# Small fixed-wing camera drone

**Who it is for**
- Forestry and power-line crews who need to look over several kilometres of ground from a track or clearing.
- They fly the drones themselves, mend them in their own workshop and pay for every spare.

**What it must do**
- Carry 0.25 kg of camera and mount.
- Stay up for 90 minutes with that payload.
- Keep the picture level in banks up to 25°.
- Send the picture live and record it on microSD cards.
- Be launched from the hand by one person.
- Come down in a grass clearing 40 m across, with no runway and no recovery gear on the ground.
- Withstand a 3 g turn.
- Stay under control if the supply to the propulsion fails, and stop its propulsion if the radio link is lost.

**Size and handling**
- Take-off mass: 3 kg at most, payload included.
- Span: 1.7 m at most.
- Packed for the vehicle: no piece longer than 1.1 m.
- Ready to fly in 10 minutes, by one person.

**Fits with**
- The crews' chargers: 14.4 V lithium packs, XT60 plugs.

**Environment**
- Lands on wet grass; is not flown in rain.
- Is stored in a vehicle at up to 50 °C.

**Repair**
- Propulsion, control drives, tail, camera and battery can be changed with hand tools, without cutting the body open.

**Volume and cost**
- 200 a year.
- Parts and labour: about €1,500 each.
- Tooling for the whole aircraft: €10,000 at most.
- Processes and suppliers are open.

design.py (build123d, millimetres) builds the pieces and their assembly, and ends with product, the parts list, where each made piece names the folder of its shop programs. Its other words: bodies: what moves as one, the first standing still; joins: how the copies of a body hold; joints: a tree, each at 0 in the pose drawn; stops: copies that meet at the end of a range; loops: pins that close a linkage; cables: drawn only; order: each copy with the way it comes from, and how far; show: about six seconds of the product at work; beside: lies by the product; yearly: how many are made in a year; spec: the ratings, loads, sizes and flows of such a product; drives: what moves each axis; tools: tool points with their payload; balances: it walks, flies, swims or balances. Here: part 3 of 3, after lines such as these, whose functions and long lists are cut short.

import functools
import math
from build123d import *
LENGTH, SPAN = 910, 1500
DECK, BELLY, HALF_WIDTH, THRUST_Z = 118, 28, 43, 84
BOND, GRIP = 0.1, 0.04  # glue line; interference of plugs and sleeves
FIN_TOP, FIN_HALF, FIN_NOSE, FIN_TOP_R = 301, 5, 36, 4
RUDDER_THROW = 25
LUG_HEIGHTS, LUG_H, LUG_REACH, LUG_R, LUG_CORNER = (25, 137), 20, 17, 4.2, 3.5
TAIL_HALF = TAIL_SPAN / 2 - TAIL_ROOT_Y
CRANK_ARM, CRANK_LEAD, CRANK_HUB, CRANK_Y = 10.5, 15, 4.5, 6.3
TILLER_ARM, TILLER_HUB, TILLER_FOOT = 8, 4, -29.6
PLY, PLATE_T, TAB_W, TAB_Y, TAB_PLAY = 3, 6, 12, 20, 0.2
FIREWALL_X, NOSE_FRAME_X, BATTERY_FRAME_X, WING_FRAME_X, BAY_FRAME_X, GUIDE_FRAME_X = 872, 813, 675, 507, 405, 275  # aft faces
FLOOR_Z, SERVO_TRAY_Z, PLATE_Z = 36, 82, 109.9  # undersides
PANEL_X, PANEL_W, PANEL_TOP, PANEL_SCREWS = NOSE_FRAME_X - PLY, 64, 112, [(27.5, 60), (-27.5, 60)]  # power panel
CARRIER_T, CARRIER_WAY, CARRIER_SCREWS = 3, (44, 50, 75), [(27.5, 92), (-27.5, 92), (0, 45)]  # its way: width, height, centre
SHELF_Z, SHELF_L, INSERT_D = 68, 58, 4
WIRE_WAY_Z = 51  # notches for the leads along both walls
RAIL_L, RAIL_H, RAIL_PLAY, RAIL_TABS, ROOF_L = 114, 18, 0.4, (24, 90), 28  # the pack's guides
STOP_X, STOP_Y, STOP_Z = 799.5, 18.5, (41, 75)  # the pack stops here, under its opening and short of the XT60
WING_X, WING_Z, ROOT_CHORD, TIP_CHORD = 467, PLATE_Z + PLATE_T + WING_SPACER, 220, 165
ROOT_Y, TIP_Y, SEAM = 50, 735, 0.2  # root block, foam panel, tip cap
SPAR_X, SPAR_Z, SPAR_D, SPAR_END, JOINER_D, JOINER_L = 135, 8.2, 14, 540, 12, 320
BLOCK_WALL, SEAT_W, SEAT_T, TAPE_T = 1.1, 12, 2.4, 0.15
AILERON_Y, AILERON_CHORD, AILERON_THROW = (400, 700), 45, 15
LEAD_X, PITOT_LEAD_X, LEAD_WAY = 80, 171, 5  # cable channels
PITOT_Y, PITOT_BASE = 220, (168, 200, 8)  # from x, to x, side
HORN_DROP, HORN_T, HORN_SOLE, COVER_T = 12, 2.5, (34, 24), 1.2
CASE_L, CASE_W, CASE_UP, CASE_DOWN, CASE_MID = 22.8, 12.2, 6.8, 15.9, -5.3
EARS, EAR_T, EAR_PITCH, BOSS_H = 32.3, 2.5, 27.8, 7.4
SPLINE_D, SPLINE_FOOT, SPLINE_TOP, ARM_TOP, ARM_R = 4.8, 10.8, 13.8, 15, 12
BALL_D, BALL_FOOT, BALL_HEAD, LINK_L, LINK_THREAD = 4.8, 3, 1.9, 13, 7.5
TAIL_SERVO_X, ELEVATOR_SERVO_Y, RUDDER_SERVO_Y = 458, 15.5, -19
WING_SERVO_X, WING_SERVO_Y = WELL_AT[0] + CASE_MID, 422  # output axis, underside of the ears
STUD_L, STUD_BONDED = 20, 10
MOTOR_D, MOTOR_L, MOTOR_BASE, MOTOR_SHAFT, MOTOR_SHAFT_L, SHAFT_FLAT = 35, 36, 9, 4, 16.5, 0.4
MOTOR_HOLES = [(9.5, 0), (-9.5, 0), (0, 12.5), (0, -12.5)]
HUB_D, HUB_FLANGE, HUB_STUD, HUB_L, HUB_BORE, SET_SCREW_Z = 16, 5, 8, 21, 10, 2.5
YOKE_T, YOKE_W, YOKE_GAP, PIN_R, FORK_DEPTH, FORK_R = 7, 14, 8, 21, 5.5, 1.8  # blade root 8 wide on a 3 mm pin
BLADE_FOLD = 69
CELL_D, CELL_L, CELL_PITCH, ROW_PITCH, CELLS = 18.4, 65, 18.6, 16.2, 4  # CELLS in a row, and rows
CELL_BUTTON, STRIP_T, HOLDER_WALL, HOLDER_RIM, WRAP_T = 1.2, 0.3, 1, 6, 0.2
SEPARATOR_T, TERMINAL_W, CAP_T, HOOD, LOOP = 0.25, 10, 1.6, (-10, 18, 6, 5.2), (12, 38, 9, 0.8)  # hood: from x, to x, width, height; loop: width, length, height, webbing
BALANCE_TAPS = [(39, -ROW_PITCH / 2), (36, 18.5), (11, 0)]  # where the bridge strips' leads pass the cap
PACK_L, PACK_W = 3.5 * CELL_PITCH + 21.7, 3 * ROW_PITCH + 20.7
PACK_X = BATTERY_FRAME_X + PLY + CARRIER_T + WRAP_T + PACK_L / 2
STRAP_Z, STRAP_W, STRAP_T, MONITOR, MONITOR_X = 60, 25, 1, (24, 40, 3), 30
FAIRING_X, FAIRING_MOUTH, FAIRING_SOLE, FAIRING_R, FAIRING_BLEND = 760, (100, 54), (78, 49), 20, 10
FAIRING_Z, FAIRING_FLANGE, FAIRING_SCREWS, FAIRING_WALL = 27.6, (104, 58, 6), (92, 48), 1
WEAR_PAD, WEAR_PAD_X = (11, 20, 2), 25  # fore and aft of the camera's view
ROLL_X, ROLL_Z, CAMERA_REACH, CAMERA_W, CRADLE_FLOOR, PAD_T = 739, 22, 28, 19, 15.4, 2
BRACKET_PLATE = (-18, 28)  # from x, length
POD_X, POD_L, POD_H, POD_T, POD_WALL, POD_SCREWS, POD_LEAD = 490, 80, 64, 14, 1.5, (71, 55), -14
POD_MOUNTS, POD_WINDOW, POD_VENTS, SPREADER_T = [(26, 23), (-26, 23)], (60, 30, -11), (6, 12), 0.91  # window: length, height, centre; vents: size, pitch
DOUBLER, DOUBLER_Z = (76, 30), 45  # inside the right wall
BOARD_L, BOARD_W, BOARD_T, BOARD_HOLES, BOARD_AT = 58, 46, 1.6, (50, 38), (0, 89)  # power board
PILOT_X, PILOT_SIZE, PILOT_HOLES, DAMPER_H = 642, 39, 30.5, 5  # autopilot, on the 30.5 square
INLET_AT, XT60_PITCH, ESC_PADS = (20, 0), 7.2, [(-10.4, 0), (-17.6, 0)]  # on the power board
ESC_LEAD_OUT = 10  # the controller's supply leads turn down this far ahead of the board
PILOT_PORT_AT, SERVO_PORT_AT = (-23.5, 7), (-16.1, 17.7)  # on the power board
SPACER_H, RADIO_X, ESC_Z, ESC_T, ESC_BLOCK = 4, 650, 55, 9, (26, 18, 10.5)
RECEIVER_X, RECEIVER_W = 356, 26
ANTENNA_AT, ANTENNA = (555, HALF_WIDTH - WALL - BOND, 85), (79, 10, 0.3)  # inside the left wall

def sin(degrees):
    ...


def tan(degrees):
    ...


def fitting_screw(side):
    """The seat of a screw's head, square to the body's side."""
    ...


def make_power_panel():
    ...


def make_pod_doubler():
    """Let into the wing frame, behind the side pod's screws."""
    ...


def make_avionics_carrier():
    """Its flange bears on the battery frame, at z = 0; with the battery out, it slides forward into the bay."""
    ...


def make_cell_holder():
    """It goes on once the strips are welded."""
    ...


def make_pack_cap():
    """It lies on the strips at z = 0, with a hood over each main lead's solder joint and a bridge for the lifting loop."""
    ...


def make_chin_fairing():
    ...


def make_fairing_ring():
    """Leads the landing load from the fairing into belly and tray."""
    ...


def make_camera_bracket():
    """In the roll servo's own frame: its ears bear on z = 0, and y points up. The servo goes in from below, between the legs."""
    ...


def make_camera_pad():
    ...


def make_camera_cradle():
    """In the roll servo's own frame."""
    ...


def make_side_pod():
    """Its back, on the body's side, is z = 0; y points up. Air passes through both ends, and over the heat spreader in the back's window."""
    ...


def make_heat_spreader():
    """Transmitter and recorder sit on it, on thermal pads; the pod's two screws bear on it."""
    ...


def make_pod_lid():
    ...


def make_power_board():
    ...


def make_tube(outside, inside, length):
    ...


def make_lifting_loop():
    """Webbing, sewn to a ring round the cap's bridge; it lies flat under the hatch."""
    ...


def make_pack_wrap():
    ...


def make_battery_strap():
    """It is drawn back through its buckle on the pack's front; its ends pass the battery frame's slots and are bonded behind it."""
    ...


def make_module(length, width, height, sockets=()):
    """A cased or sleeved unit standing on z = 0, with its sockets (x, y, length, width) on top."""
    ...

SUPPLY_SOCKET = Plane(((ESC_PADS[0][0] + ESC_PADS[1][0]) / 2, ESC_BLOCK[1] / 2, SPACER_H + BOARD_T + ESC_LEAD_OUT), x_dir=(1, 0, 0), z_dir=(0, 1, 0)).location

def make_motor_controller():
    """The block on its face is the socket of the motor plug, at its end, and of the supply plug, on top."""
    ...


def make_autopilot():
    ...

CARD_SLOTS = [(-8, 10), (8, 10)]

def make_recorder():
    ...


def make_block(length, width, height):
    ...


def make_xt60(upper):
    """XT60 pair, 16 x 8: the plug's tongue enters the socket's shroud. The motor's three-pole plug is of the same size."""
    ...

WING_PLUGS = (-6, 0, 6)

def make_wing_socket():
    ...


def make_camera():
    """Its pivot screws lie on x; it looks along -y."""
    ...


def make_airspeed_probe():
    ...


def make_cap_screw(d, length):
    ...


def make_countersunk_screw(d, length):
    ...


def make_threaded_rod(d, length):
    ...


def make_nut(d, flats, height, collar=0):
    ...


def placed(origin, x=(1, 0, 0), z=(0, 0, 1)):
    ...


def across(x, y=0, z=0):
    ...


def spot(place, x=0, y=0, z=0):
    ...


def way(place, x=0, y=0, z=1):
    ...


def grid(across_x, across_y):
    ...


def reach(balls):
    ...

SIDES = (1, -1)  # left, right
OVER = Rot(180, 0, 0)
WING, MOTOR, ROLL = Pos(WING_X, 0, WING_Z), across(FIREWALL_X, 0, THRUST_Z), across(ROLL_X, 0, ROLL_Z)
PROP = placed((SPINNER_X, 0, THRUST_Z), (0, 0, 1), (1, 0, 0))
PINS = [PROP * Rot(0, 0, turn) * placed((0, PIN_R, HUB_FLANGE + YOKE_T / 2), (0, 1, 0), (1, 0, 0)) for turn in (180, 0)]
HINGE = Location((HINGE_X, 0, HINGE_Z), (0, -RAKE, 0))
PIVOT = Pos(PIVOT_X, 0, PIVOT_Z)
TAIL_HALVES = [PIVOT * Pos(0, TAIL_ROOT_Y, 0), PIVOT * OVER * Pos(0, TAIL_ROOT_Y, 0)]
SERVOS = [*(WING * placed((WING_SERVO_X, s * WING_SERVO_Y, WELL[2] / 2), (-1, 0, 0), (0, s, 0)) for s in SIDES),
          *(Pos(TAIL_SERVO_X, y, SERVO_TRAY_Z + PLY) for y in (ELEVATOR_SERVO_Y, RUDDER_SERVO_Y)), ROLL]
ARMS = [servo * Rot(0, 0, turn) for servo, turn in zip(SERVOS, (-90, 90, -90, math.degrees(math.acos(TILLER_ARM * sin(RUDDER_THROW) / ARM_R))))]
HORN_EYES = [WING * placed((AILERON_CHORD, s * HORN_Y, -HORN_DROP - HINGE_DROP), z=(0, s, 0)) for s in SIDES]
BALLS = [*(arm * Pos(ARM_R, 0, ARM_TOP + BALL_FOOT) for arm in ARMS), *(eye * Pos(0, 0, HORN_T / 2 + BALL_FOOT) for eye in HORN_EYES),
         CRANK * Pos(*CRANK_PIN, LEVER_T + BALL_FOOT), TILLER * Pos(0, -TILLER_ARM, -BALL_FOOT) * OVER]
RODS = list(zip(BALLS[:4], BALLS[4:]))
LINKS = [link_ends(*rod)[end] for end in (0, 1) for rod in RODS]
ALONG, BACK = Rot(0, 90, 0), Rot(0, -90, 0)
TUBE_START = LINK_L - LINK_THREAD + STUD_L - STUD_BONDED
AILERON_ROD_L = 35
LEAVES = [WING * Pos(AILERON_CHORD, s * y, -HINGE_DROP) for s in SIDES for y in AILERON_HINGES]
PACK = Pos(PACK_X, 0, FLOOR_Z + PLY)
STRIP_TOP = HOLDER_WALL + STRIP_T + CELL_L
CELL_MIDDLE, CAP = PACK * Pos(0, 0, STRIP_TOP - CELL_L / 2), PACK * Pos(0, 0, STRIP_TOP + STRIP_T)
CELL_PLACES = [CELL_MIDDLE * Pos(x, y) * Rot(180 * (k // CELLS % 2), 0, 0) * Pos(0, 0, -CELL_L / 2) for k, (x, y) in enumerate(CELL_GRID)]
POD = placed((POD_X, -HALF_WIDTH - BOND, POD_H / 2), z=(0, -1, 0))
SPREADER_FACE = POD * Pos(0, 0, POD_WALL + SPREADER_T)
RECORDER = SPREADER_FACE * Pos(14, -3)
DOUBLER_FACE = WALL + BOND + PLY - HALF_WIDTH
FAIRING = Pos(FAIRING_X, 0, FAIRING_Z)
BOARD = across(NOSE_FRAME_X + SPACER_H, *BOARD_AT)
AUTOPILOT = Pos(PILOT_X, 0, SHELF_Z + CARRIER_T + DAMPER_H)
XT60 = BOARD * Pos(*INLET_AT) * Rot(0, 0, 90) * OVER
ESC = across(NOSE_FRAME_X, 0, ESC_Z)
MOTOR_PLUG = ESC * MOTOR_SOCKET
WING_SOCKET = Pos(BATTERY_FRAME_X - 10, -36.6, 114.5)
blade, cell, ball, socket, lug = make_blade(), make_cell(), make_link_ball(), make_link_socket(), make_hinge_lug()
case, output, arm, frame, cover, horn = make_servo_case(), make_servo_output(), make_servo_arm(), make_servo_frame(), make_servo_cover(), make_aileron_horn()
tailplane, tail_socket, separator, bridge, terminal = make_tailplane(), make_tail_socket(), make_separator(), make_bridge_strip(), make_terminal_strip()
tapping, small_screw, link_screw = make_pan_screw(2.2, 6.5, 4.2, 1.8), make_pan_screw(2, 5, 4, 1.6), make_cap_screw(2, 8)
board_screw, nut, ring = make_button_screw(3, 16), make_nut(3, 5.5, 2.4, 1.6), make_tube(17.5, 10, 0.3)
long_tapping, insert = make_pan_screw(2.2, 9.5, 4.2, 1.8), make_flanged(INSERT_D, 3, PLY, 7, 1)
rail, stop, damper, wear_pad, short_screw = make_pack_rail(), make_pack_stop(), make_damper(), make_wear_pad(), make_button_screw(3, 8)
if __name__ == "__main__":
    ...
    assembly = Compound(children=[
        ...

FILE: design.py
        WING * Pos(PITOT_BASE[0], PITOT_Y, 0) * make_airspeed_probe(),  # Airspeed probe-1
        *[WING * Pos(SPAR_X, s * (ROOT_Y + 250), -TAPE_T) * make_block(25, 500, TAPE_T) for s in SIDES],  # Spar tape
        *[WING * Pos(LEAD_X, s * (ROOT_Y + 174), -TAPE_T) * make_block(12, 348, TAPE_T) for s in SIDES],  # Channel tape
        WING * Pos(PITOT_LEAD_X, ROOT_Y + 82, -TAPE_T) * make_block(12, 164, TAPE_T),  # Probe channel tape-1

        *[servo * case for servo in SERVOS],  # Servo case
        *[servo * output for servo in SERVOS],  # Servo output
        *[place * arm for place in ARMS],  # Servo arm
        *[place * small_screw for place in [*(a * Pos(0, 0, ARM_TOP) for a in ARMS), ROLL * Pos(0, 0, CRADLE_FLOOR)]],  # Arm screw
        *[servo * Pos(CASE_MID + s * EAR_PITCH / 2, 0, EAR_T) * long_tapping for servo in SERVOS for s in SIDES],  # Ear screw
        *[place * ball for place in BALLS],  # Link ball
        *[place * socket for place in LINKS],  # Link socket
        *[BALLS[k] * Pos(0, 0, BALL_HEAD) * link_screw for k in (0, 1, 2, 3, 6, 7)],  # Ball screw
        *[BALLS[k] * Pos(0, 0, BALL_HEAD) * make_cap_screw(2, 10) for k in (4, 5)],  # Horn screw
        *[eye * OVER * Pos(0, 0, HORN_T / 2) * make_nut(2, 4, 1.6, 0.6) for eye in HORN_EYES],  # Horn nut
        *[LINKS[k] * Pos((reach(RODS[k]) - AILERON_ROD_L) / 2, 0, 0) * BACK * make_threaded_rod(2, AILERON_ROD_L) for k in (0, 1)],  # Aileron rod
        *[LINKS[k] * Pos(LINK_L - LINK_THREAD, 0, 0) * BACK * make_threaded_rod(2, STUD_L) for k in (2, 3, 6, 7)],  # Rod stud
        *[place * Pos(LINK_L, 0, 0) * ALONG * make_nut(2, 4, 1.6) for place in LINKS],  # Rod nut
        LINKS[2] * Pos(TUBE_START, 0, 0) * ALONG * make_tube(3, 2.08, reach(RODS[2]) - 2 * TUBE_START),  # Tailplane rod-1
        LINKS[3] * Pos(TUBE_START, 0, 0) * ALONG * make_tube(3, 2.08, reach(RODS[3]) - 2 * TUBE_START),  # Rudder rod-1

        *[place * cell for place in CELL_PLACES],  # Cell
        *[place * Pos(0, 0, CELL_L - CELL_BUTTON) * ring for place in CELL_PLACES],  # Fibre ring
        *[CELL_MIDDLE * Pos(0, k * ROW_PITCH, 0) * Rot(0 if k else 180, 0, 0) * separator for k in (-1, 0, 1)],  # Separator
        PACK * make_cell_holder(),  # Cell holder-1
        CAP * make_pack_cap(),  # Pack cap-1
        CAP * Pos(0, 0, CAP_T) * make_lifting_loop(),  # Lifting loop-1
        *[PACK * Pos(0, y, z) * bridge for y, z in ((-ROW_PITCH, HOLDER_WALL), (ROW_PITCH, HOLDER_WALL), (0, STRIP_TOP))],  # Bridge strip
        *[PACK * Pos(-s * CELL_PITCH / 4, s * 1.5 * ROW_PITCH, STRIP_TOP) * terminal for s in (-1, 1)],  # Terminal strip
        PACK * Pos(0, 0, 3) * make_pack_wrap(),  # Pack wrap-1
        CAP * Pos(MONITOR_X, 0, CAP_T) * make_module(*MONITOR),  # Cell monitor-1
        Pos(PACK_X, 0, STRAP_Z) * make_battery_strap(),  # Battery strap-1
        XT60 * make_xt60(False),  # Power socket-1
        XT60 * Pos(0, 0, 16) * make_xt60(True),  # Battery plug-1

        *[across(NOSE_FRAME_X + PLY, y, z) * insert for y, z in PANEL_SCREWS],  # Panel insert
        across(PANEL_X) * make_power_panel(),  # Power panel-1
        *[placed((PANEL_X, s * STOP_Y + PLY / 2, sum(STOP_Z) / 2), z=(0, -1, 0)) * stop for s in SIDES],  # Pack stop
        *[across(PANEL_X, y, z) * OVER * short_screw for y, z in PANEL_SCREWS],  # Panel screw
        BOARD * make_power_board(),  # Power board-1
        *[BOARD * Pos(x, y, -SPACER_H) * make_tube(6, 3.2, SPACER_H) for x, y in grid(*BOARD_HOLES)],  # Board spacer
        *[BOARD * Pos(x, y, -SPACER_H - PLY) * OVER * board_screw for x, y in grid(*BOARD_HOLES)],  # Board screw
        *[BOARD * Pos(x, y, BOARD_T) * nut for x, y in grid(*BOARD_HOLES)],  # Board nut
        ESC * make_motor_controller(),  # Motor controller-1
        MOTOR_PLUG * make_xt60(True),  # Motor plug-1
        ESC * SUPPLY_SOCKET * make_xt60(True),  # Supply plug-1
        *[across(BATTERY_FRAME_X, y, z) * OVER * insert for y, z in CARRIER_SCREWS],  # Carrier insert
        across(BATTERY_FRAME_X + PLY) * make_avionics_carrier(),  # Avionics carrier-1
        *[across(BATTERY_FRAME_X + PLY + CARRIER_T - 0.04, y, z) * make_countersunk_screw(3, 8) for y, z in CARRIER_SCREWS],  # Carrier screw
        AUTOPILOT * make_autopilot(),  # Autopilot-1
        *[AUTOPILOT * Pos(x, y, -DAMPER_H) * damper for x, y in grid(PILOT_HOLES, PILOT_HOLES)],  # Damper
        Pos(RADIO_X, 0, SHELF_Z) * OVER * make_module(44, 22, 7, [(-17, 0, 5, 11), (17, 0, 5, 5)]),  # Telemetry radio-1
        placed(ANTENNA_AT, z=(0, -1, 0)) * make_block(*ANTENNA),  # Radio antenna-1
        Pos(RECEIVER_X, 0, SERVO_TRAY_Z + PLY) * make_module(RECEIVER_W, RECEIVER_W, 9),  # Satellite receiver-1
        WING_SOCKET * make_wing_socket(),  # Wing socket-1
        *[WING_SOCKET * Pos(x - 1, 0, -6) * make_block(4.5, 4 + GRIP, 10) for x in WING_PLUGS],  # Wing plug

        FAIRING * make_fairing_ring(),  # Fairing ring-1
        FAIRING * OVER * make_chin_fairing(),  # Chin fairing-1
        *[FAIRING * OVER * Pos(x, y, FAIRING_WALL) * tapping for x, y in grid(*FAIRING_SCREWS)],  # Fairing screw
        *[Pos(FAIRING_X + s * WEAR_PAD_X, 0, WEAR_PAD[2]) * OVER * wear_pad for s in SIDES],  # Wear pad
        ROLL * make_camera_bracket(),  # Camera bracket-1
        Pos(ROLL_X + BRACKET_PLATE[0] + BRACKET_PLATE[1] / 2, CASE_MID, FLOOR_Z - PAD_T) * make_camera_pad(),  # Camera pad-1
        ROLL * make_camera_cradle(),  # Camera cradle-1
        ROLL * Pos(0, 0, CAMERA_REACH) * make_camera(),  # Camera-1
        *[ROLL * Pos(0, 0, CAMERA_REACH) * turn * Pos(0, 0, CAMERA_W / 2 + 2.2) * small_screw for turn in (ALONG, BACK)],  # Camera screw
        placed((POD_X, DOUBLER_FACE, DOUBLER_Z), z=(0, -1, 0)) * make_pod_doubler(),  # Pod doubler-1
        *[placed((POD_X + x, DOUBLER_FACE, POD_H / 2 + y), z=(0, 1, 0)) * insert for x, y in POD_MOUNTS],  # Pod insert
        POD * make_side_pod(),  # Side pod-1
        POD * Pos(0, 0, POD_WALL) * make_heat_spreader(),  # Heat spreader-1
        *[SPREADER_FACE * Pos(x, y) * short_screw for x, y in POD_MOUNTS],  # Pod mounting screw
        POD * Pos(0, 0, POD_T - POD_WALL) * make_pod_lid(),  # Pod lid-1
        *[POD * Pos(x, y, POD_T) * tapping for x, y in grid(*POD_SCREWS)],  # Pod screw
        RECORDER * make_recorder(),  # Video recorder-1
        *[RECORDER * Pos(x, y + 2.5, 2) * make_block(11, 15, 1) for x, y in CARD_SLOTS],  # Memory card
        SPREADER_FACE * Pos(-20, -5) * make_module(26, 34, 7),  # Video transmitter-1
    ])


# ======== The product

def made(name, material, finish, **more):
    return {name: {"folder": name.lower().replace(" ", "_"), "material": material, "finish": finish, **more}}


def bought(name, what, material=None, finish=None, grams=None, **more):
    return {name: {"bought": what, **{k: v for k, v in (("material", material), ("finish", finish), ("grams", grams)) if v}, **more}}


def thread(d, pitch, start, end, male=False):
    return {"male": male, "d": d, "pitch": pitch, "from": list(start), "to": list(end)}


def copies(name, *numbers):
    return [f"{name}-{n}" for n in numbers]


def put(names, way_in=None, travel=40, **more):
    return {"put": [names] if isinstance(names, str) else names, **({"from": list(way_in), "travel": travel} if way_in else {}), **more}


def group(name, *steps):
    return {"group": name, "steps": list(steps)}


def joined(how, piece, *others):
    return [[piece, other, how] for other in others]


def hinge(name, on, place, axis, **more):
    return {"name": name, "type": "hinge", "on": on, "moves": name, "at": spot(place), "axis": axis, **more}


def lead(d, colours, *corners, start="frame", row=None):
    """One core of each colour along straight runs and round bends of 3.3 diameters: in a bundle, or in a row that starts along that axis.

    Only the start may lie on another body.
    """
    corners, colours = [Vector(c) for c in corners], colours.split()
    spread = d * (len(colours) - 1) / 2 if row else d / 2 / sin(180 / len(colours)) if len(colours) > 1 else 0
    runs = [(b - a).normalized() for a, b in zip(corners, corners[1:])]
    points = [(corners[0], runs[0], (Vector(row) if row else Plane(corners[0], z_dir=runs[0]).x_dir) * spread)]
    for corner, before, after in zip(corners[1:], runs, runs[1:]):
        turn, aside = before.get_angle(after), points[-1][2]
        back = (3.3 * d + spread) * tan(turn / 2)
        points += [(corner - before * back, before, aside), (corner + after * back, after, aside.rotate(Axis((0, 0, 0), before.cross(after)), turn))]
    points.append((corners[-1], *points[-1][1:]))

    def core(n, run, aside):
        return aside * (2 * n / (len(colours) - 1) - 1) if row else aside.rotate(Axis((0, 0, 0), run), 360 * n / len(colours))

    return [{"d": d, "finish": f"{colour} rubber",
             "through": [["frame" if k else start, [round(v, 3) for v in at + core(n, run, aside)], [round(v, 3) for v in run]] for k, (at, run, aside) in enumerate(points)]}
            for n, colour in enumerate(colours)]


def into_pilot(x, y, lane, height):
    """A loop down to the belly, the slack that lets the carrier come out, and from above into one of the autopilot's sockets."""
    return (570, lane, 33), (600, lane, height), (PILOT_X + x, y, height), spot(AUTOPILOT, x, y, 3)


def folded_into_pilot(x, y, lane, height):
    """From the wing frame's window: a fold under the wing holds the 170 of slack that the carrier takes up as it is drawn out of the front bay."""
    return (WING_FRAME_X + 9, lane, 60), (519, lane, 38), (606, lane, 38), (606, lane, 52), (532, lane, 52), (532, lane, 68), *into_pilot(x, y, lane, height)[1:]


def from_board(place, out):
    """The first two corners of a lead that leaves the power board's face."""
    return spot(BOARD, *place, BOARD_T), spot(BOARD, *place, BOARD_T + out)


def along_wall(side, z):
    """From the nose frame's notch, outside the pack's rail and through the battery frame's notch."""
    return (NOSE_FRAME_X + 7, side * 35.3, z), (BATTERY_FRAME_X + PLY + RAIL_L + 2, side * 39.9, z), (BATTERY_FRAME_X - 40, side * 39.9, z)


def to_aileron(side):
    """Over the spar in the root block, and along the panel's channel."""
    x, z, y = WING_X + LEAD_X + 0.5, WING_Z + 2.8, side * (WING_SERVO_Y - 11)
    return (WING_X + SPAR_X + 18, side * 12, WING_Z + 19), (WING_X + SPAR_X - 14, side * 12, WING_Z + 19), (x, side * 25, z), (x, y, z), (x + 4.5, y, z)


FORE, AFT, LEFT, RIGHT, UP, DOWN = (1, 0, 0), (-1, 0, 0), (0, 1, 0), (0, -1, 0), (0, 0, 1), (0, 0, -1)
WHITE, BLACK, CARBON, SEALED = "white plastic", "black plastic", "#1d1f22 plastic", "#33382f paint"
MOTOR_NAME = "brushless outrunner motor 3536, 700 KV, 14.4 V, 30 A, shaft 4 with a flat"
SERVO_NAME = "digital micro servo 23 x 12, metal gears, 6 V, 0.36 N m"
SERVO_CORES, DATA_CORES, VIDEO_CORES = "brown red orange", "black red blue green", "black red yellow"
ESC_FACE, LEAD_DROP_X = NOSE_FRAME_X + ESC_T, PACK_X + PACK_L / 2 + 11
PLUGS = [spot(WING_SOCKET, x - 1)[:2] for x in WING_PLUGS]
SERVO_STALL, SERVO_SPEED = 0.36, 600
SURFACES = ["left aileron", "right aileron", "tailplane", "rudder"]
LEVERS = [HORN_DROP, HORN_DROP, CRANK_ARM, TILLER_ARM]
SHELLS = ["Left shell-1", "Right shell-1"]
FRAMES = ["Firewall-1", "Nose frame-1", "Battery frame-1", "Wing frame-1", "Bay frame-1", "Guide frame-1", "Skid frame-1", "Fin post-1"]
SEAM_PIECES = ["Deck strip-1", "Rear deck strip-1", "Keel strip-1", "Rear keel strip-1", "Boom strip-1", "Fin tube-1"]


def arm_steps(n):
    return [put(f"{piece}-{n}", way(SERVOS[n - 1])) for piece in ("Servo arm", "Arm screw")]


def ear_steps(n, travel=40):
    return put(copies("Ear screw", 2 * n - 1, 2 * n), way(SERVOS[n - 1]), travel)


def cell_steps(row, way_in):
    """One row of cells, each with its fibre ring."""
    return [step for n in range(CELLS * row + 1, CELLS * row + CELLS + 1)
            for step in (group(f"cell {n}", put(f"Cell-{n}"), put(f"Fibre ring-{n}", way(CELL_PLACES[n - 1]))), put(f"@cell {n}", way_in))]


def link_steps(n):
    """A lock nut, then the ball link, on one end of a rod."""
    outward = way(LINKS[n - 1], -1, 0, 0)
    return [put(f"Rod nut-{n}", outward, 14), put([f"Link socket-{n}", f"Link ball-{n}"], outward, 14)]

def wing_steps(n, hand):
    out, inward = (LEFT, RIGHT) if n == 1 else (RIGHT, LEFT)
    leaves = range(3 * n - 2, 3 * n + 1)
    return group(f"{hand.lower()} wing", put(f"{hand} panel-1"), put(f"Spar-{n}", DOWN), put(f"{hand} root block-1", inward, 70), put(f"{hand} tip-1", out),
                 put(f"Servo frame-{n}", DOWN), group(f"servo {n}", put([f"Servo case-{n}", f"Servo output-{n}"]), *arm_steps(n)),
                 group(f"cover {n}", put(f"Servo cover-{n}"), put(f"@servo {n}", UP), ear_steps(n)), put(f"@cover {n}", DOWN),
                 put(copies("Cover screw", *range(4 * n - 3, 4 * n + 1)), DOWN),
                 *(put([f"Hinge fixed leaf-{k}", f"Hinge moving leaf-{k}"], DOWN) for k in leaves), put(f"{hand} aileron-1", UP), put(f"Aileron horn-{n}", DOWN),
                 group(f"aileron link {n}", put(f"Aileron rod-{n}"), *link_steps(n), *link_steps(n + 4)),
                 put(f"@aileron link {n}", out), put(f"Ball screw-{n}", out), put(f"Horn screw-{n}", out), put(f"Horn nut-{n}", inward, 5),
                 *([put("Airspeed probe-1", DOWN), put("Joiner-1", inward, 200), put("Incidence pin-1", inward), put("Probe channel tape-1", DOWN)] if n == 1 else []),
                 put([f"Spar tape-{n}", f"Channel tape-{n}"], DOWN))


def tail_rod_steps(name, n, tube, lever):
    """A rod with both studs, its aft link and the lever that this is screwed to."""
    forward = way(LINKS[n + 3], 1, 0, 0)
    aft = [-v for v in forward]
    return group(name, put(tube), put(f"Rod stud-{n - 2}", forward), put(f"Rod stud-{n}", aft), *link_steps(n + 4),
                 put(lever, way(BALLS[n + 3], 0, 0, -1)), put(f"Ball screw-{n + 2}", way(BALLS[n + 3])))


product = {
    "name": "Hand-launched fixed-wing camera drone",
    "yearly": 200,
    "pieces": {name: entry for piece in [
        *(made(name, "ASA", WHITE, inside="#2c3329 paint") for name in ("Left shell", "Right shell")),
        *(made(name, "ASA", WHITE) for name in ("Front hatch", "Middle hatch", "Rudder", "Left root block", "Right root block", "Left tip", "Right tip",
                                                "Tail socket", "Servo cover", "Fairing ring", "Wear pad", "Deck strip", "Rear deck strip", "Keel strip", "Rear keel strip", "Boom strip")),
        *(made(name, "ASA", BLACK) for name in ("Tail fitting", "Hinge lug", "Servo tray", "Servo frame", "Aileron horn", "Cell holder", "Camera bracket",
                                                "Camera cradle", "Side pod", "Pod lid", "Avionics carrier", "Skid frame", "Pack cap", "Motor guard")),
        *(made(name, "plywood", "plywood") for name in ("Firewall", "Battery frame", "Wing frame", "Bay frame", "Guide frame", "Fin post", "Wing plate", "Pod doubler")),
        *(made(name, "plywood", SEALED) for name in ("Nose frame", "Power panel", "Battery tray", "Pack rail", "Pack roof", "Pack stop")),
        # The skid is of the hard grade, 70 Shore D
        made("Skid", "TPU", BLACK), made("Heat spreader", "aluminium 5052-H32", "black anodised"),
        *(made(name, "foam", "white paint") for name in ("Left panel", "Right panel", "Left aileron", "Right aileron", "Tailplane")),
        *(made(name, "foam", "black foam") for name in ("Camera pad", "Wing seat")), made("Chin fairing", "PETG", "clear"), made("Spinner", "acetal (POM)", WHITE),
        made("Hub", "aluminium 7075-T6", "aluminium", threads=[thread(HUB_STUD, 1, (0, 0, HUB_FLANGE + YOKE_T - 1), (0, 0, HUB_L), True)]),
        *(made(name, "aluminium 7075-T6", "aluminium") for name in ("Yoke", "Tail shaft")), made("Rudder post", "aluminium 5052-H32", "aluminium"),
        *(made(name, "aluminium 6061-T6", "aluminium") for name in ("Crank", "Tiller")),
        *(made(name, "copper", "copper") for name in ("Bridge strip", "Terminal strip")),
        made("Power board", "FR4", "green"),
        bought("Motor base", MOTOR_NAME, "aluminium", "black anodised", 16, threads=[thread(3, 0.5, (x, y, 0), (x, y, -MOTOR_BASE)) for x, y in MOTOR_HOLES]),
        bought("Motor windings", MOTOR_NAME, "copper on silicon steel", "copper", 44), bought("Motor bell", MOTOR_NAME, "steel", "black anodised", 42),
        bought("Blade", "folding propeller blade 11 x 7, carbon, root 8, pin 3", "carbon fibre", CARBON, 7),
        bought("Servo case", SERVO_NAME, "pa6, glass-filled", BLACK, 15),
        bought("Servo output", SERVO_NAME, "brass", "brass", 1, threads=[thread(2, 0.4, (0, 0, SPLINE_TOP), (0, 0, SPLINE_TOP - 5.5))]),
        bought("Servo arm", "splined servo arm 12 mm, tapped M2", "aluminium", "black anodised", 0.7, threads=[thread(2, 0.4, (ARM_R, 0, ARM_TOP), (ARM_R, 0, ARM_TOP - 3))]),
        bought("Link socket", "ball link M2, ball 4.8", "PA6", BLACK, 0.2, threads=[thread(2, 0.4, (LINK_L, 0, 0), (LINK_L - LINK_THREAD - 1.5, 0, 0))]),
        bought("Link ball", "ball link M2, ball 4.8", "brass", "brass", 0.4),
        *(bought(name, "pinned nylon hinge 16 x 30", "PA6", WHITE, 0.25) for name in ("Hinge fixed leaf", "Hinge moving leaf")),
        bought("Spar", "carbon tube 14 x 12 x 539", "carbon fibre", CARBON, 33), bought("Joiner", "carbon tube 12 x 10 x 320", "carbon fibre", CARBON, 17),
        bought("Incidence pin", "carbon rod 4 x 40", "carbon fibre", CARBON, 0.8),
        bought("Tail spar", "carbon strip 8 x 1 x 164", "carbon fibre", CARBON, 2), bought("Fin tube", "carbon tube 4 x 3 x 165", "carbon fibre", CARBON, 1.4),
        bought("Guide tube", "plastic tube 8 x 7, cut to length", "ABS", WHITE, 1.7),
        bought("Post bush", "flanged plain bush 3 x 4.5 x 5, flange 7.5, plastic", "acetal (POM)", "grey plastic", 0.1),
        *(bought(name, "carbon tube 3 x 2, cut to length", "carbon fibre", CARBON, 2) for name in ("Tailplane rod", "Rudder rod")),
        bought("Tail bush", "flanged plain bush 5 x 7 x 5, flange 11, plastic", "acetal (POM)", "grey plastic", 0.2),
        bought("Wing insert", "flanged knurled insert M4 x 6 for plywood", "brass", "brass", 1.5, threads=[thread(4, 0.7, (0, 0, 1), (0, 0, -PLATE_T))]),
        *(bought(name, "flanged knurled insert M3 x 3 for plywood", "brass", "brass", 0.4, threads=[thread(3, 0.5, (0, 0, 1), (0, 0, -PLY))]) for name in ("Panel insert", "Carrier insert", "Pod insert")),
        bought("Wing spacer", "round spacer M4 x 3, bore 4.2, outside 7, aluminium", "aluminium", "aluminium", 0.2),
        *(bought(name, f"self-adhesive PET tape {width} wide", "PET", WHITE, grams, flexible=True) for name, width, grams in (("Spar tape", 25, 2.4), ("Channel tape", 12, 0.8), ("Probe channel tape", 12, 0.4))),
        # A cell's material is that of its can
        bought("Cell", "lithium-ion cell 18650, 3.6 V, 3 Ah, 10 A", "steel", "#d5d3e6 plastic", 46), bought("Pack wrap", "PVC heat-shrink sleeve, 0.2 wall", "PVC", "#2f86e0 plastic", 5, flexible=True),
        bought("Fibre ring", "self-adhesive fish-paper ring for 18650 cells", "card", "#6f8f7c plastic", 0.05),
        bought("Separator", "self-adhesive fish paper 0.25 thick, cut to size", "card", "#6f8f7c plastic", 1.1, flexible=True),
        bought("Cell monitor", "4S lithium balancing, charge protection and alarm board with thermistor", "FR4", "#1f3d2b plastic", 6),
        bought("Battery strap", "hook-and-loop cinch strap 25 wide, with buckle", "fabric", "black fabric", 7),
        bought("Lifting loop", "polyester webbing 12 wide, sewn to a ring", "fabric", "black fabric", 0.7),
        bought("Power socket", "XT60 socket 60 A for board mounting", "PA6", "#e8d23c plastic", 4), *(bought(name, "XT60 plug 60 A", "PA6", "#e8d23c plastic", 4) for name in ("Battery plug", "Supply plug")),
        bought("Motor controller", "brushless speed controller 40 A, 14.4 V, with brake, low-voltage cut-off, XT60 supply socket and motor socket", "FR4", BLACK, 36),
        bought("Motor plug", "keyed three-pole motor plug 60 A", "PA6", "#e8d23c plastic", 4),
        bought("Autopilot", "autopilot 5 V 2 W with gyros, accelerometers and barometer", "FR4", "#1c3f78 plastic", 14),
        bought("Damper", "pull-through silicone damping ball 7 x 5, 0.4 N/mm, for 3.2 holes", "silicone", "blue rubber", 0.2),
        bought("Telemetry radio", "control and telemetry radio 868 MHz, 5 V 1 W", "FR4", "grey plastic", 15),
        bought("Radio antenna", "self-adhesive foil antenna 868 MHz, 79 x 10, with coaxial lead and plug", "copper", BLACK, 1, flexible=True),
        bought("Satellite receiver", "satellite receiver with compass and patch antenna 5 V 0.3 W", "FR4", BLACK, 14),
        bought("Airspeed probe", "pitot-static probe with pressure sensor 5 V 0.05 W", "aluminium", "aluminium", 6),
        bought("Wing socket", "keyed socket strip, three ways of 4 pins", "PA6", "grey plastic", 1.5), bought("Wing plug", "keyed plug, 4 pins", "PA6", "grey plastic", 0.3),
        bought("Camera", "micro camera 19 x 19, 5 V 1 W", "PC", BLACK, 9,
               threads=[thread(2, 0.4, (s * (CAMERA_W / 2 + 0.1), 0, 0), (s * (CAMERA_W / 2 - 3.9), 0, 0)) for s in SIDES]),
        bought("Video recorder", "two-card video recorder 5 V 1.5 W", "FR4", "green plastic", 9), bought("Memory card", "microSD card 32 GB", "PC", BLACK, 0.3),
        bought("Video transmitter", "video transmitter with patch antenna 5 V 2 W", "aluminium", "aluminium", 12),
        bought("Board spacer", "round spacer M3 x 4, bore 3.2, outside 6, nylon", "PA6", WHITE, 0.1),
        # The screws in motor, hub, levers and servos, and the yoke nut, go in with medium thread locker
        *(bought(name, size) for size, names in {
            "ISO7380 M4x16": ["Wing bolt"], "ISO7380 M3x8": ["Motor screw", "Panel screw", "Pod mounting screw"], "ISO7380 M3x16": ["Board screw"], "ISO10642 M3x8": ["Carrier screw"],
            "ISO4762 M3x20": ["Blade pin"], "ISO4762 M3x12": ["Spinner screw"], "ISO4762 M2x8": ["Ball screw", "Crank screw"], "ISO4762 M2x10": ["Horn screw"],
            "ISO7045 M2x5": ["Arm screw", "Camera screw"], "ISO7045 M2x8": ["Tailplane screw"], "TAPPING 2.2x6.5": ["Cover screw", "Pod screw", "Lug screw", "Fairing screw", "Fitting screw"],
            "TAPPING 2.2x9.5": ["Ear screw"], "TAPPING 2.9x16": ["Skid screw"], "ISO4026 M3x6": ["Hub set screw"], "ISO4026 M2.5x3": ["Tiller set screw"], "ROD M2x35": ["Aileron rod"], "ROD M2x20": ["Rod stud"],
            "ISO4032 M8x1": ["Yoke nut"], "ISO10511 M3": ["Blade nut", "Board nut"], "ISO10511 M2": ["Horn nut"], "ISO4032 M2": ["Rod nut"]}.items() for name in names),
    ] for name, entry in piece.items()},
    "bodies": {
        "frame": SHELLS,
        "propeller": ["Motor bell-1", "Hub-1", "Yoke-1", "Yoke nut-1", "Spinner-1", "Spinner screw-1", *(c for name in ("Hub set screw", "Blade pin", "Blade nut") for c in copies(name, 1, 2))],
        "left blade": ["Blade-1"], "right blade": ["Blade-2"],
        **{f"{hand.lower()} aileron": [f"{hand} aileron-1", f"Aileron horn-{n}", f"Link ball-{n + 4}", f"Horn screw-{n}", f"Horn nut-{n}",
                                       *copies("Hinge moving leaf", *range(3 * n - 2, 3 * n + 1))] for n, hand in ((1, "Left"), (2, "Right"))},
        "tailplane": ["Tail shaft-1", "Crank-1", "Crank screw-1", "Link ball-7", "Ball screw-5", *(c for name in ("Tailplane", "Tail socket", "Tail spar", "Tailplane screw") for c in copies(name, 1, 2))],
        "rudder": ["Rudder-1", "Rudder post-1", "Tiller-1", "Tiller set screw-1", "Link ball-8", "Ball screw-6"],
        **{f"{name} servo": [f"{piece}-{n}" for piece in ("Servo output", "Servo arm", "Arm screw", "Link ball", "Ball screw")] for n, name in enumerate(SURFACES, 1)},
        **{f"{name} rod": [*copies("Link socket", n, n + 4), *copies("Rod nut", n, n + 4), *rod] for n, (name, rod) in enumerate(zip(SURFACES, (
            ["Aileron rod-1"], ["Aileron rod-2"], ["Tailplane rod-1", *copies("Rod stud", 1, 3)], ["Rudder rod-1", *copies("Rod stud", 2, 4)])), 1)},
        "camera": ["Servo output-5", "Camera cradle-1", "Arm screw-5", "Camera-1", *copies("Camera screw", 1, 2)],
    },
    "joins": [
        *joined("glue", *SHELLS), *(j for shell_half in SHELLS for j in joined("glue", shell_half, *FRAMES, *SEAM_PIECES, "Wing plate-1", "Fairing ring-1", "Pack roof-1")),
        *joined("glue", "Deck strip-1", "Wing plate-1"), *joined("glue", "Keel strip-1", "Wing frame-1"), *joined("glue", "Rear deck strip-1", "Bay frame-1", "Guide frame-1"),
        *joined("glue", "Guide frame-1", *copies("Guide tube", 1, 2)), *joined("glue", "Skid frame-1", *copies("Guide tube", 1, 2)),
        *joined("glue", "Pod doubler-1", "Right shell-1", "Wing frame-1"), *joined("glue", "Power panel-1", *copies("Pack stop", 1, 2)), ["Motor base-1", "Motor guard-1", "glue"],
        *joined("glue", "Battery tray-1", "Nose frame-1", "Battery frame-1", "Fairing ring-1", *copies("Pack rail", 1, 2)), *joined("glue", "Servo tray-1", "Wing frame-1", "Bay frame-1"),
        *joined("glue", "Wing plate-1", "Battery frame-1", "Wing frame-1", *copies("Wing spacer", 1, 2, 3, 4)),
        *joined("glue", "Battery frame-1", "Wing socket-1", "Battery strap-1", "Pack roof-1"), *joined("solder", "Power board-1", "Power socket-1"),
        # The tailplane's roots and the tiller stand over the bushes' flanges and keep them in
        *joined("press", "Tail fitting-1", *copies("Tail bush", 1, 2), "Post bush-1"),
        *joined("press", "Wing plate-1", *copies("Wing insert", 1, 2, 3, 4)), *joined("press", "Nose frame-1", *copies("Panel insert", 1, 2)),
        *joined("press", "Battery frame-1", *copies("Carrier insert", 1, 2, 3)), *joined("press", "Pod doubler-1", *copies("Pod insert", 1, 2)),
        *(j for piece in ("Avionics carrier-1", "Autopilot-1") for j in joined("snap", piece, *copies("Damper", 1, 2, 3, 4))),
        # Self-adhesive pads and tape, which peel off for a change
        *joined("glue", "Camera pad-1", "Battery tray-1", "Camera bracket-1"), ["Avionics carrier-1", "Telemetry radio-1", "glue"], ["Servo tray-1", "Satellite receiver-1", "glue"],
        ["Power panel-1", "Motor controller-1", "glue"], *joined("glue", "Heat spreader-1", "Video recorder-1", "Video transmitter-1"), *joined("glue", "Chin fairing-1", *copies("Wear pad", 1, 2)),
        *joined("glue", "Left shell-1", "Wing seat-1", "Radio antenna-1"), ["Right shell-1", "Wing seat-2", "glue"], ["Pack cap-1", "Cell monitor-1", "glue"],
        *joined("glue", "Left panel-1", "Spar tape-1", "Channel tape-1", "Probe channel tape-1"), *joined("glue", "Right panel-1", "Spar tape-2", "Channel tape-2"),
        # Plugs and cards are held by their sockets' sprung contacts, and come out by hand
        *joined("press", "Video recorder-1", *copies("Memory card", 1, 2)), *joined("press", "Wing socket-1", *copies("Wing plug", 1, 2, 3)), ["Power socket-1", "Battery plug-1", "press"],
        *joined("press", "Motor controller-1", "Motor plug-1", "Supply plug-1"),
        # The spline's teeth cut into the cradle, and the arm screw clamps it
        ["Servo output-5", "Camera cradle-1", "press"],
        *(j for n in (1, 2) for j in (*joined("glue", f"Tailplane-{n}", f"Tail socket-{n}", f"Tail spar-{n}"), [f"Tail socket-{n}", f"Tail spar-{n}", "glue"])),
        *joined("glue", "Tailplane rod-1", *copies("Rod stud", 1, 3)), *joined("glue", "Rudder rod-1", *copies("Rod stud", 2, 4)),
        *(j for n, hand in ((1, "Left"), (2, "Right")) for j in (
            *joined("glue", f"{hand} panel-1", f"Spar-{n}", f"{hand} root block-1", f"{hand} tip-1", f"Servo frame-{n}", *copies("Hinge fixed leaf", *range(3 * n - 2, 3 * n + 1))),
            *joined("glue", f"{hand} aileron-1", f"Aileron horn-{n}", *copies("Hinge moving leaf", *range(3 * n - 2, 3 * n + 1))),
            [f"Spar-{n}", f"{hand} root block-1", "glue"])),
        ["Joiner-1", "Spar-1", "glue"], ["Incidence pin-1", "Left root block-1", "glue"], ["Airspeed probe-1", "Left panel-1", "glue"],
        # Spot welds, made on the bonded block of cells while both its faces are open
        *([f"Cell-{CELLS * row + i + 1}", strip, "weld"] for i in range(CELLS) for row, strips in enumerate((
            ("Terminal strip-1", "Bridge strip-1"), ("Bridge strip-1", "Bridge strip-3"), ("Bridge strip-3", "Bridge strip-2"), ("Bridge strip-2", "Terminal strip-2"))) for strip in strips),
        *([f"Cell-{n + 1}", f"Fibre ring-{n + 1}", "glue"] for n in range(CELLS * CELLS)),
        *([f"Cell-{CELLS * row + i + 1}", f"Separator-{n}", "glue"] for n in (1, 2, 3) for row in (n - 1, n) for i in range(CELLS)),
        *joined("glue", "Cell holder-1", *copies("Bridge strip", 1, 2)), *joined("glue", "Pack cap-1", "Bridge strip-3", *copies("Terminal strip", 1, 2)),
        ["Pack cap-1", "Lifting loop-1", "sew"], ["Cell holder-1", "Battery tray-1", "rests"],
        # The sleeve is shrunk on with hot air, and the strap is drawn tight and closed by its hooks and loops
        *joined("press", "Pack wrap-1", "Cell holder-1", "Pack cap-1"), ["Battery strap-1", "Pack wrap-1", "tie"],
    ],
    "joints": [
        # The propeller turns only in the hand or in flight; its spin opens the blades, and the airstream folds them
        hinge("propeller", "frame", PROP, FORE, after={"left blade": BLADE_FOLD, "right blade": BLADE_FOLD}),
        *(hinge(name, "propeller", pin, way(pin), range=[0, BLADE_FOLD], holds_by="load") for name, pin in zip(("left blade", "right blade"), PINS)),
        *(hinge(name, "frame", LEAVES[k], LEFT, range=[-AILERON_THROW, AILERON_THROW]) for name, k in zip(SURFACES, (1, 4))),
        hinge("tailplane", "frame", PIVOT, LEFT, range=[-15, 45]),
        hinge("rudder", "frame", HINGE * Pos(0, 0, LUG_HEIGHTS[0]), way(HINGE), range=[-2 * RUDDER_THROW, 0]),
        *(hinge(f"{name} servo", "frame", servo * Pos(0, 0, SPLINE_FOOT), way(servo)) for name, servo in zip(SURFACES, SERVOS)),
        *({**hinge(f"{name} rod", f"{name} servo", ball, way(ball)), "type": "ball" if name == "rudder" or name == "tailplane" else "hinge"} for name, ball in zip(SURFACES, BALLS)),
        hinge("camera", "frame", ROLL * Pos(0, 0, SPLINE_FOOT), FORE, range=[-30, 30]),
    ],
    "loops": [{"between": [f"{name} rod", name], "type": "ball", "at": spot(ball), "axis": way(ball)} for name, ball in zip(SURFACES, BALLS[4:])],
    "stops": [{"joint": name, "at": BLADE_FOLD, "between": [f"Blade-{n}", "Yoke-1"]} for n, name in enumerate(("left blade", "right blade"), 1)],
    # 700 KV gives 0.0136 N m an ampere: 15 A for good, and 28 A at 9600 rpm for the launch on a full pack. A servo's lasting torque is a third of its stall torque.
    "drives": [
        {"joint": "propeller", "by": ["Motor base-1", "Motor bell-1"], "rated": 0.2, "peak": 0.38, "speed": 57600},
        *({"joint": name, "by": [f"Servo case-{n}", f"Servo output-{n}"], "rated": round(SERVO_STALL / 3 * lever / ARM_R, 2), "peak": round(SERVO_STALL * lever / ARM_R, 2),
           "speed": round(SERVO_SPEED * ARM_R / lever)} for n, (name, lever) in enumerate(zip(SURFACES, LEVERS), 1)),
        {"joint": "camera", "by": ["Servo case-5", "Servo output-5"], "rated": SERVO_STALL / 3, "peak": SERVO_STALL, "speed": SERVO_SPEED},
    ],
    # The payload is camera and mount together, which hang from the battery tray
    "tools": [{"on": "Battery tray-1", "at": [FAIRING_X, 0, ROLL_Z], "payload_kg": 0.25}],
    "balances": True,
    # Both hatches are fitted for flight
    "beside": ["Front hatch-1", "Middle hatch-1"],
    # Supply rails
    #   14.4 V (16.8 V full): 4S4P pack, 40 A -> XT60 -> power board, where it branches. Nothing in the pack can cut it: the cell monitor
    #           balances the groups, ends a charge, and warns of a flat group or heat
    #   motor branch: 40 A fuse and shunt -> XT60 -> 40 A motor controller, which stops the motor alone on a low pack or an overload
    #   control branch, ahead of that fuse: 8 A fuse -> both converters, so that the aircraft glides down under control
    #   5 V, 3 A: converter on the power board -> autopilot, which feeds radio, satellite receiver, airspeed probe, camera, recorder and transmitter (1.6 A)
    #   6 V, 8 A: second converter -> 10 A plug -> the autopilot's servo rail -> five servos (2 A in gusts, 6 A with all five stalled)
    # Drivers and inputs
    #   motor (28 A peak): motor controller, three leads and a plug; its throttle and brake come from the autopilot, along the left wall
    #   aileron servos and airspeed probe: autopilot, through the wing socket; tailplane, rudder and camera servos: autopilot, direct
    #   pack voltage and current: in the 5 V lead; camera: autopilot, then the white lead to transmitter and recorder
    #   stop: the autopilot arms the motor and stops it when the radio falls silent; the battery's XT60 isolates everything
    "cables": [core for cores in [
        # The pack's leads leave its top; unplugged, they hang out of the bay, and the pack's front is bare
        *(lead(3.5, colour, spot(CAP, -6, s * 1.5 * ROW_PITCH, 1.75), (LEAD_DROP_X, s * 1.5 * ROW_PITCH, 111.6), *(spot(XT60, s * XT60_PITCH / 2, 0, aft) for aft in (out, 24)))
          for s, colour, out in ((-1, "red", 36), (1, "black", 33))),
        *(lead(1, "white", spot(CAP, -4, s * 21.85, 0.5), spot(CAP, 22, s * 21.85, 3), spot(CAP, MONITOR_X, s * (MONITOR[1] / 2 - 0.2), 3)) for s in SIDES),
        *(lead(1, "white", spot(PACK, min(x, 36), y, HOLDER_WALL + STRIP_T), spot(CAP, x, y, CAP_T)) for x, y in BALANCE_TAPS[:2]),
        lead(1, "white", spot(CAP, *BALANCE_TAPS[2]), spot(CAP, *BALANCE_TAPS[2], 3.8), spot(CAP, MONITOR_X - MONITOR[0] / 2, 0, 3.8)),
        *(lead(3, colour, *from_board(pad, ESC_LEAD_OUT), spot(ESC * SUPPLY_SOCKET, s * XT60_PITCH / 2, 0, 8)) for s, pad, colour in zip(SIDES, ESC_PADS, ("red", "black"))),
        # The motor's leads loop beside its guard, so that they are plugged in before the power panel goes down into the bay
        lead(2.4, "red black blue", (FIREWALL_X - 3.5, 0, THRUST_Z - MOTOR_D / 2), (848, 0, 48.6), (845, 22.5, 57), (849.4, 23.3, 105), (828.5, 29, 105), (828.5, 30.5, ESC_Z),
             spot(MOTOR_PLUG, 0, 0, 8), row=LEFT),
        lead(0.8, "red red yellow green black black", *from_board((PILOT_PORT_AT[0] - 2, PILOT_PORT_AT[1]), 10), (829, -30, 55), *along_wall(-1, 53.5), *into_pilot(16, -7, -27, 96)),
        lead(1.6, "black red", *from_board(SERVO_PORT_AT, 22), (838, -27.5, 84), (832, -28, 50), *along_wall(-1, 49), *into_pilot(16, -2.5, -23, 93), row=UP),
        lead(0.9, "black white", (ESC_FACE - 2, 22, WIRE_WAY_Z), *along_wall(1, WIRE_WAY_Z), *into_pilot(16, 7, 22, 93)),
        lead(0.8, DATA_CORES, (RADIO_X - 17, 0, SHELF_Z - 7), (RADIO_X - 17, 0, 54), (614, 2, 54), (614, 2, 87), (PILOT_X - 16, 1.5, 87), spot(AUTOPILOT, -16, 1.5, 3)),
        lead(1.2, "black", (RADIO_X + 17, 0, SHELF_Z - 7), (RADIO_X + 17, 0, 52), (RADIO_X + 5, 14, 52), (612, 34, 58), (522, 34, 58), (522, 34, 70), (590, 34, 70),
             (590, 34, ANTENNA_AT[2]), (ANTENNA_AT[0], 34, ANTENNA_AT[2]), (ANTENNA_AT[0], ANTENNA_AT[1] - ANTENNA[2], ANTENNA_AT[2])),
        *(lead(0.8, cores, (x, y, 103.5), (x, y, 86 - 4 * k), (612, -30, 62 - 4 * k), *into_pilot(5 * k - 5, -16, 4 * k - 19, 90))
          for k, ((x, y), cores) in enumerate(zip(PLUGS, (SERVO_CORES, SERVO_CORES, DATA_CORES)))),
        # The wing's leads loop in the root blocks, so that they are plugged in before the wing is set down
        lead(0.8, SERVO_CORES, (*PLUGS[0], DECK), (*PLUGS[0], DECK + 9), (652, 30, DECK + 10), (636, 16, DECK + 13), *to_aileron(-1)),
        lead(0.8, SERVO_CORES, (*PLUGS[1], DECK), (*PLUGS[1], DECK + 11), (660, 42, DECK + 13), (642, -24, DECK + 17), *to_aileron(1)),
        lead(0.8, DATA_CORES, (*PLUGS[2], DECK), (*PLUGS[2], DECK + 7), (666, 38, DECK + 6), (646, -12, DECK + 6), *((WING_X + PITOT_LEAD_X, y, WING_Z + 3.5) for y in (24, PITOT_Y - 4))),
        *(lead(0.8, SERVO_CORES, (TAIL_SERVO_X + 6, y, 73), (TAIL_SERVO_X + 16, y, 73), *folded_into_pilot(-16, pin, lane, 90))
          for y, lane, pin in ((ELEVATOR_SERVO_Y, 5, 8), (RUDDER_SERVO_Y, -3, -3))),
        lead(0.8, DATA_CORES, (RECEIVER_X + RECEIVER_W / 2, 9, 89), (420, 9, 89), (423, 9, 62), *folded_into_pilot(-16, 4.5, 8, 93)),
        lead(0.8, SERVO_CORES, (ROLL_X - 13, 6, ROLL_Z), (ROLL_X - 13, 14, ROLL_Z), (719, 8, 28), (714, 2, 33.5), (660, 2, 33.5), *into_pilot(5, 16, 16, 90)),
        lead(0.7, VIDEO_CORES, *((ROLL_X + CAMERA_REACH + 4, 0, z) for z in (ROLL_Z + 8.5, 33.5)), (766, 16, 33.5), (721, 16, 33.5), (714.5, -2, 33.5), (660, -2, 33.5),
             *into_pilot(-2, 16, 12, 87), start="camera"),
        lead(1.4, "white white white", (POD_X + POD_LEAD, -49, 44), (POD_X + POD_LEAD, -45.5, DECK + 2), (POD_X + POD_LEAD, -25, DECK + 2), (488, -23, 66),
             *folded_into_pilot(-16, -7, -7, 93)),
        lead(0.7, VIDEO_CORES, (POD_X - 7, -47.5, 30), (POD_X - 3, -47.5, 30)),
    ] for core in cores],
    "order": [
        # Frames, trays, tubes and joining strips lock together as a skeleton. It goes into the left half, and the right half closes over the strips
        put("Left shell-1"), put(["Radio antenna-1", "Rear keel strip-1", "Boom strip-1"], RIGHT),
        group("chassis", put("Battery frame-1"), put(copies("Carrier insert", 1, 2, 3), AFT), put("Wing socket-1", AFT), put("Battery tray-1", FORE), put("Fairing ring-1", DOWN),
              put(copies("Pack rail", 1, 2), UP), put("Pack roof-1", FORE), put("Nose frame-1", FORE), put(copies("Panel insert", 1, 2), FORE),
              group("plate", put("Wing plate-1"), put(copies("Wing insert", 1, 2, 3, 4), DOWN)), put("@plate", AFT), put("Wing frame-1", AFT),
              put("Servo tray-1", AFT), put("Bay frame-1", AFT, 80),
              group("doubler", put("Pod doubler-1"), put(copies("Pod insert", 1, 2), LEFT)), put("@doubler", RIGHT),
              put("Deck strip-1", UP), put("Keel strip-1", DOWN), put("Rear deck strip-1", UP), put("Guide frame-1", DOWN),
              put(copies("Guide tube", 1, 2), AFT), put("Skid frame-1", AFT)),
        put("@chassis", RIGHT, 100), put("Firewall-1", RIGHT, 70), put("Fin post-1", RIGHT), put("Fin tube-1", RIGHT),
        put("Right shell-1", RIGHT, 100), put(copies("Wing spacer", 1, 2, 3, 4), UP), put("Skid-1", DOWN), put("Skid screw-1", LEFT),
        # Drives and boards go in through the bays, and come out the same way
        group("motor", put(["Motor base-1", "Motor windings-1", "Motor bell-1"]), put("Motor guard-1", AFT)),
        put("@motor", path=[[-90, 0, 0], [0, 0, 80]]), put(copies("Motor screw", 1, 2, 3, 4), FORE),
        group("power", put("Power panel-1"), put(copies("Pack stop", 1, 2), AFT), put(copies("Board screw", 1, 2, 3, 4), AFT), put(copies("Board spacer", 1, 2, 3, 4), FORE),
              group("board", put("Power board-1"), put("Power socket-1", AFT)), put("@board", FORE),
              put(copies("Board nut", 1, 2, 3, 4), FORE), put("Motor controller-1", FORE), put("Motor plug-1", LEFT), put("Supply plug-1", UP, 12)),
        put("@power", path=[[-40, 0, 0], [0, 0, 100]]), put(copies("Panel screw", 1, 2), path=[[-30, 0, 0], [0, 0, 80]]),
        put("Satellite receiver-1", path=[[0, 0, 2], [90, 0, 0], [0, 0, 50]]),
        *(step for n, s in zip((3, 4), SIDES) for step in (
            put([f"Servo case-{n}", f"Servo output-{n}"], path=[[0, s * (RUDDER_SERVO_Y - ELEVATOR_SERVO_Y) / 2, 0], [0, 0, 70]]), ear_steps(n, 60))),
        *arm_steps(3), *arm_steps(4),
        group("camera mount", put("Camera bracket-1"), put(["Servo case-5", "Servo output-5"], DOWN), ear_steps(5), put("Camera cradle-1", FORE),
              put("Arm screw-5", FORE), put("Camera-1", FORE), put("Camera screw-1", LEFT), put("Camera screw-2", RIGHT)),
        put("Camera pad-1", DOWN), put("@camera mount", DOWN), put("Chin fairing-1", DOWN), put(copies("Fairing screw", 1, 2, 3, 4), DOWN), put(copies("Wear pad", 1, 2), DOWN),
        # The whole tail is built on the bench, where the tiller is held and seen through the window; four screws fix it, and it draws out again for a repair
        group("tail", put("Tail fitting-1"), put("Tail bush-1", LEFT), put("Tail bush-2", RIGHT), put("Post bush-1", way(HINGE, 0, 0, -1)),
              tail_rod_steps("tiller and rod", 4, "Rudder rod-1", "Tiller-1"), put("@tiller and rod", path=[[0, 1, 0], [50, 0, 0]]),
              group("rudder", put("Rudder-1"), put(copies("Hinge lug", 1, 2), way(HINGE, 1, 0, 0)), put("Rudder post-1", way(HINGE), 200)),
              put("@rudder", way(HINGE), 60), put("Tiller set screw-1", way(HINGE, -1, 0, 0), 60),
              tail_rod_steps("crank and rod", 3, "Tailplane rod-1", "Crank-1"), put("@crank and rod", path=[[0, -2.5, 0], [0, 0, -1.3], [40, 0, 0]]),
              put("Tail shaft-1", LEFT, 120), put("Crank screw-1", AFT, 60)),
        put("@tail", AFT, 420), *(put(f"Fitting screw-{n}", way(fitting_screw(s))) for n, s in enumerate(SIDES, 1)), put(copies("Lug screw", 1, 2), LEFT),
        *(step for n in (3, 4) for step in (*link_steps(n), put(f"Ball screw-{n}", UP))),
        *(step for n, out in ((1, LEFT), (2, RIGHT)) for step in (
            group(f"tail half {n}", put(f"Tailplane-{n}"), put(f"Tail socket-{n}", UP), put(f"Tail spar-{n}", UP)), put(f"@tail half {n}", out, 80))),
        put(copies("Tailplane screw", 1, 2), UP),
        group("recorder", put("Video recorder-1"), put(copies("Memory card", 1, 2), UP)),
        put("Side pod-1", RIGHT), put("Heat spreader-1", RIGHT), put(copies("Pod mounting screw", 1, 2), RIGHT),
        put("@recorder", RIGHT), put("Video transmitter-1", RIGHT), put("Pod lid-1", RIGHT), put(copies("Pod screw", 1, 2, 3, 4), RIGHT),
        # All leads are plugged into the autopilot above the front bay; then its carrier goes home
        group("avionics", put("Avionics carrier-1"), put(copies("Damper", 1, 2, 3, 4), UP), put("Autopilot-1", UP), put("Telemetry radio-1", DOWN)),
        put("@avionics", path=[[105, 0, 0], [0, 0, 100]]), put(copies("Carrier screw", 1, 2, 3), path=[[50, 0, 0], [0, 0, 100]]),
        put(copies("Wing seat", 1, 2), UP), put(copies("Wing plug", 1, 2, 3), UP),
        group("wing", wing_steps(1, "Left"), put("@left wing"), wing_steps(2, "Right"), put("@right wing", RIGHT, 200)),
        put("@wing", UP, 60), put(copies("Wing bolt", 1, 2, 3, 4), UP),
        group("battery", put("Separator-1"), *cell_steps(0, RIGHT), *cell_steps(1, LEFT), put("Separator-2", LEFT), *cell_steps(2, LEFT), put("Separator-3", LEFT), *cell_steps(3, LEFT),
              put(copies("Bridge strip", 1, 2), DOWN), put(["Bridge strip-3", *copies("Terminal strip", 1, 2)], UP), put("Cell holder-1", DOWN),
              group("cap", put("Pack cap-1"), put("Lifting loop-1", in_place="threaded"), put("Cell monitor-1", UP)), put("@cap", UP), put("Pack wrap-1", DOWN, 80)),
        # The strap's ends are bonded to the frame before the body is closed; here it is only drawn shut
        put("@battery", path=[[STOP_X - PACK_X - PACK_L / 2 - WRAP_T - 0.1, 0, 0], [0, 0, 110]]), put("Battery strap-1", in_place="threaded"), put("Battery plug-1", path=[[-10, 0, 0], [0, 0, 50]]),
        put("Hub-1", FORE), put("Hub set screw-1", UP), put("Hub set screw-2", DOWN), put("Yoke-1", FORE), put("Yoke nut-1", FORE),
        *(step for n, pin, out in zip((1, 2), PINS, (LEFT, RIGHT)) for step in (put(f"Blade-{n}", out), put(f"Blade pin-{n}", way(pin)), put(f"Blade nut-{n}", way(pin, 0, 0, -1)))),
        put("Spinner-1", FORE), put("Spinner screw-1", FORE), put(["Front hatch-1", "Middle hatch-1"], UP),
    ],
    "show": [
        {"move": {"left blade": BLADE_FOLD, "right blade": BLADE_FOLD, "rudder": -RUDDER_THROW}, "seconds": 0.8},
        {"move": {"propeller": 720, "left aileron": AILERON_THROW, "right aileron": -AILERON_THROW, "rudder": -2 * RUDDER_THROW, "camera": 30}, "seconds": 1.2, "steady": True},
        {"move": {"propeller": 1440, "left aileron": -AILERON_THROW, "right aileron": AILERON_THROW, "rudder": 0, "camera": -30}, "seconds": 1.2, "steady": True},
        {"move": {"propeller": 2160, "left aileron": 0, "right aileron": 0, "rudder": -RUDDER_THROW, "camera": 0, "tailplane": -15}, "seconds": 1.2, "steady": True},
        {"move": {"left blade": 0, "right blade": 0, "tailplane": 45}, "seconds": 1},
        {"move": {"tailplane": 0, "rudder": 0}, "seconds": 0.8},
    ],
    # The loads are each wing's lift in a 3 g turn, each tailplane half's at full throw and 20 m/s, and the static thrust on a full pack
    "spec": {"grams": 2400, "size": [None, SPAN, FIN_TOP], "volts": 14.4,
             "loads": [*({"on": f"Spar-{n}", "newtons": 39, "way": UP, "at": spot(WING, SPAR_X, s * 340, SPAR_Z)} for n, s in enumerate(SIDES, 1)),
                       *({"on": f"Tail spar-{n}", "newtons": 6, "way": UP, "at": spot(half, 0, TAIL_HALF / 2)} for n, half in enumerate(TAIL_HALVES, 1)),
                       {"on": "Motor base-1", "newtons": 19, "way": FORE, "at": spot(MOTOR)}]},
}
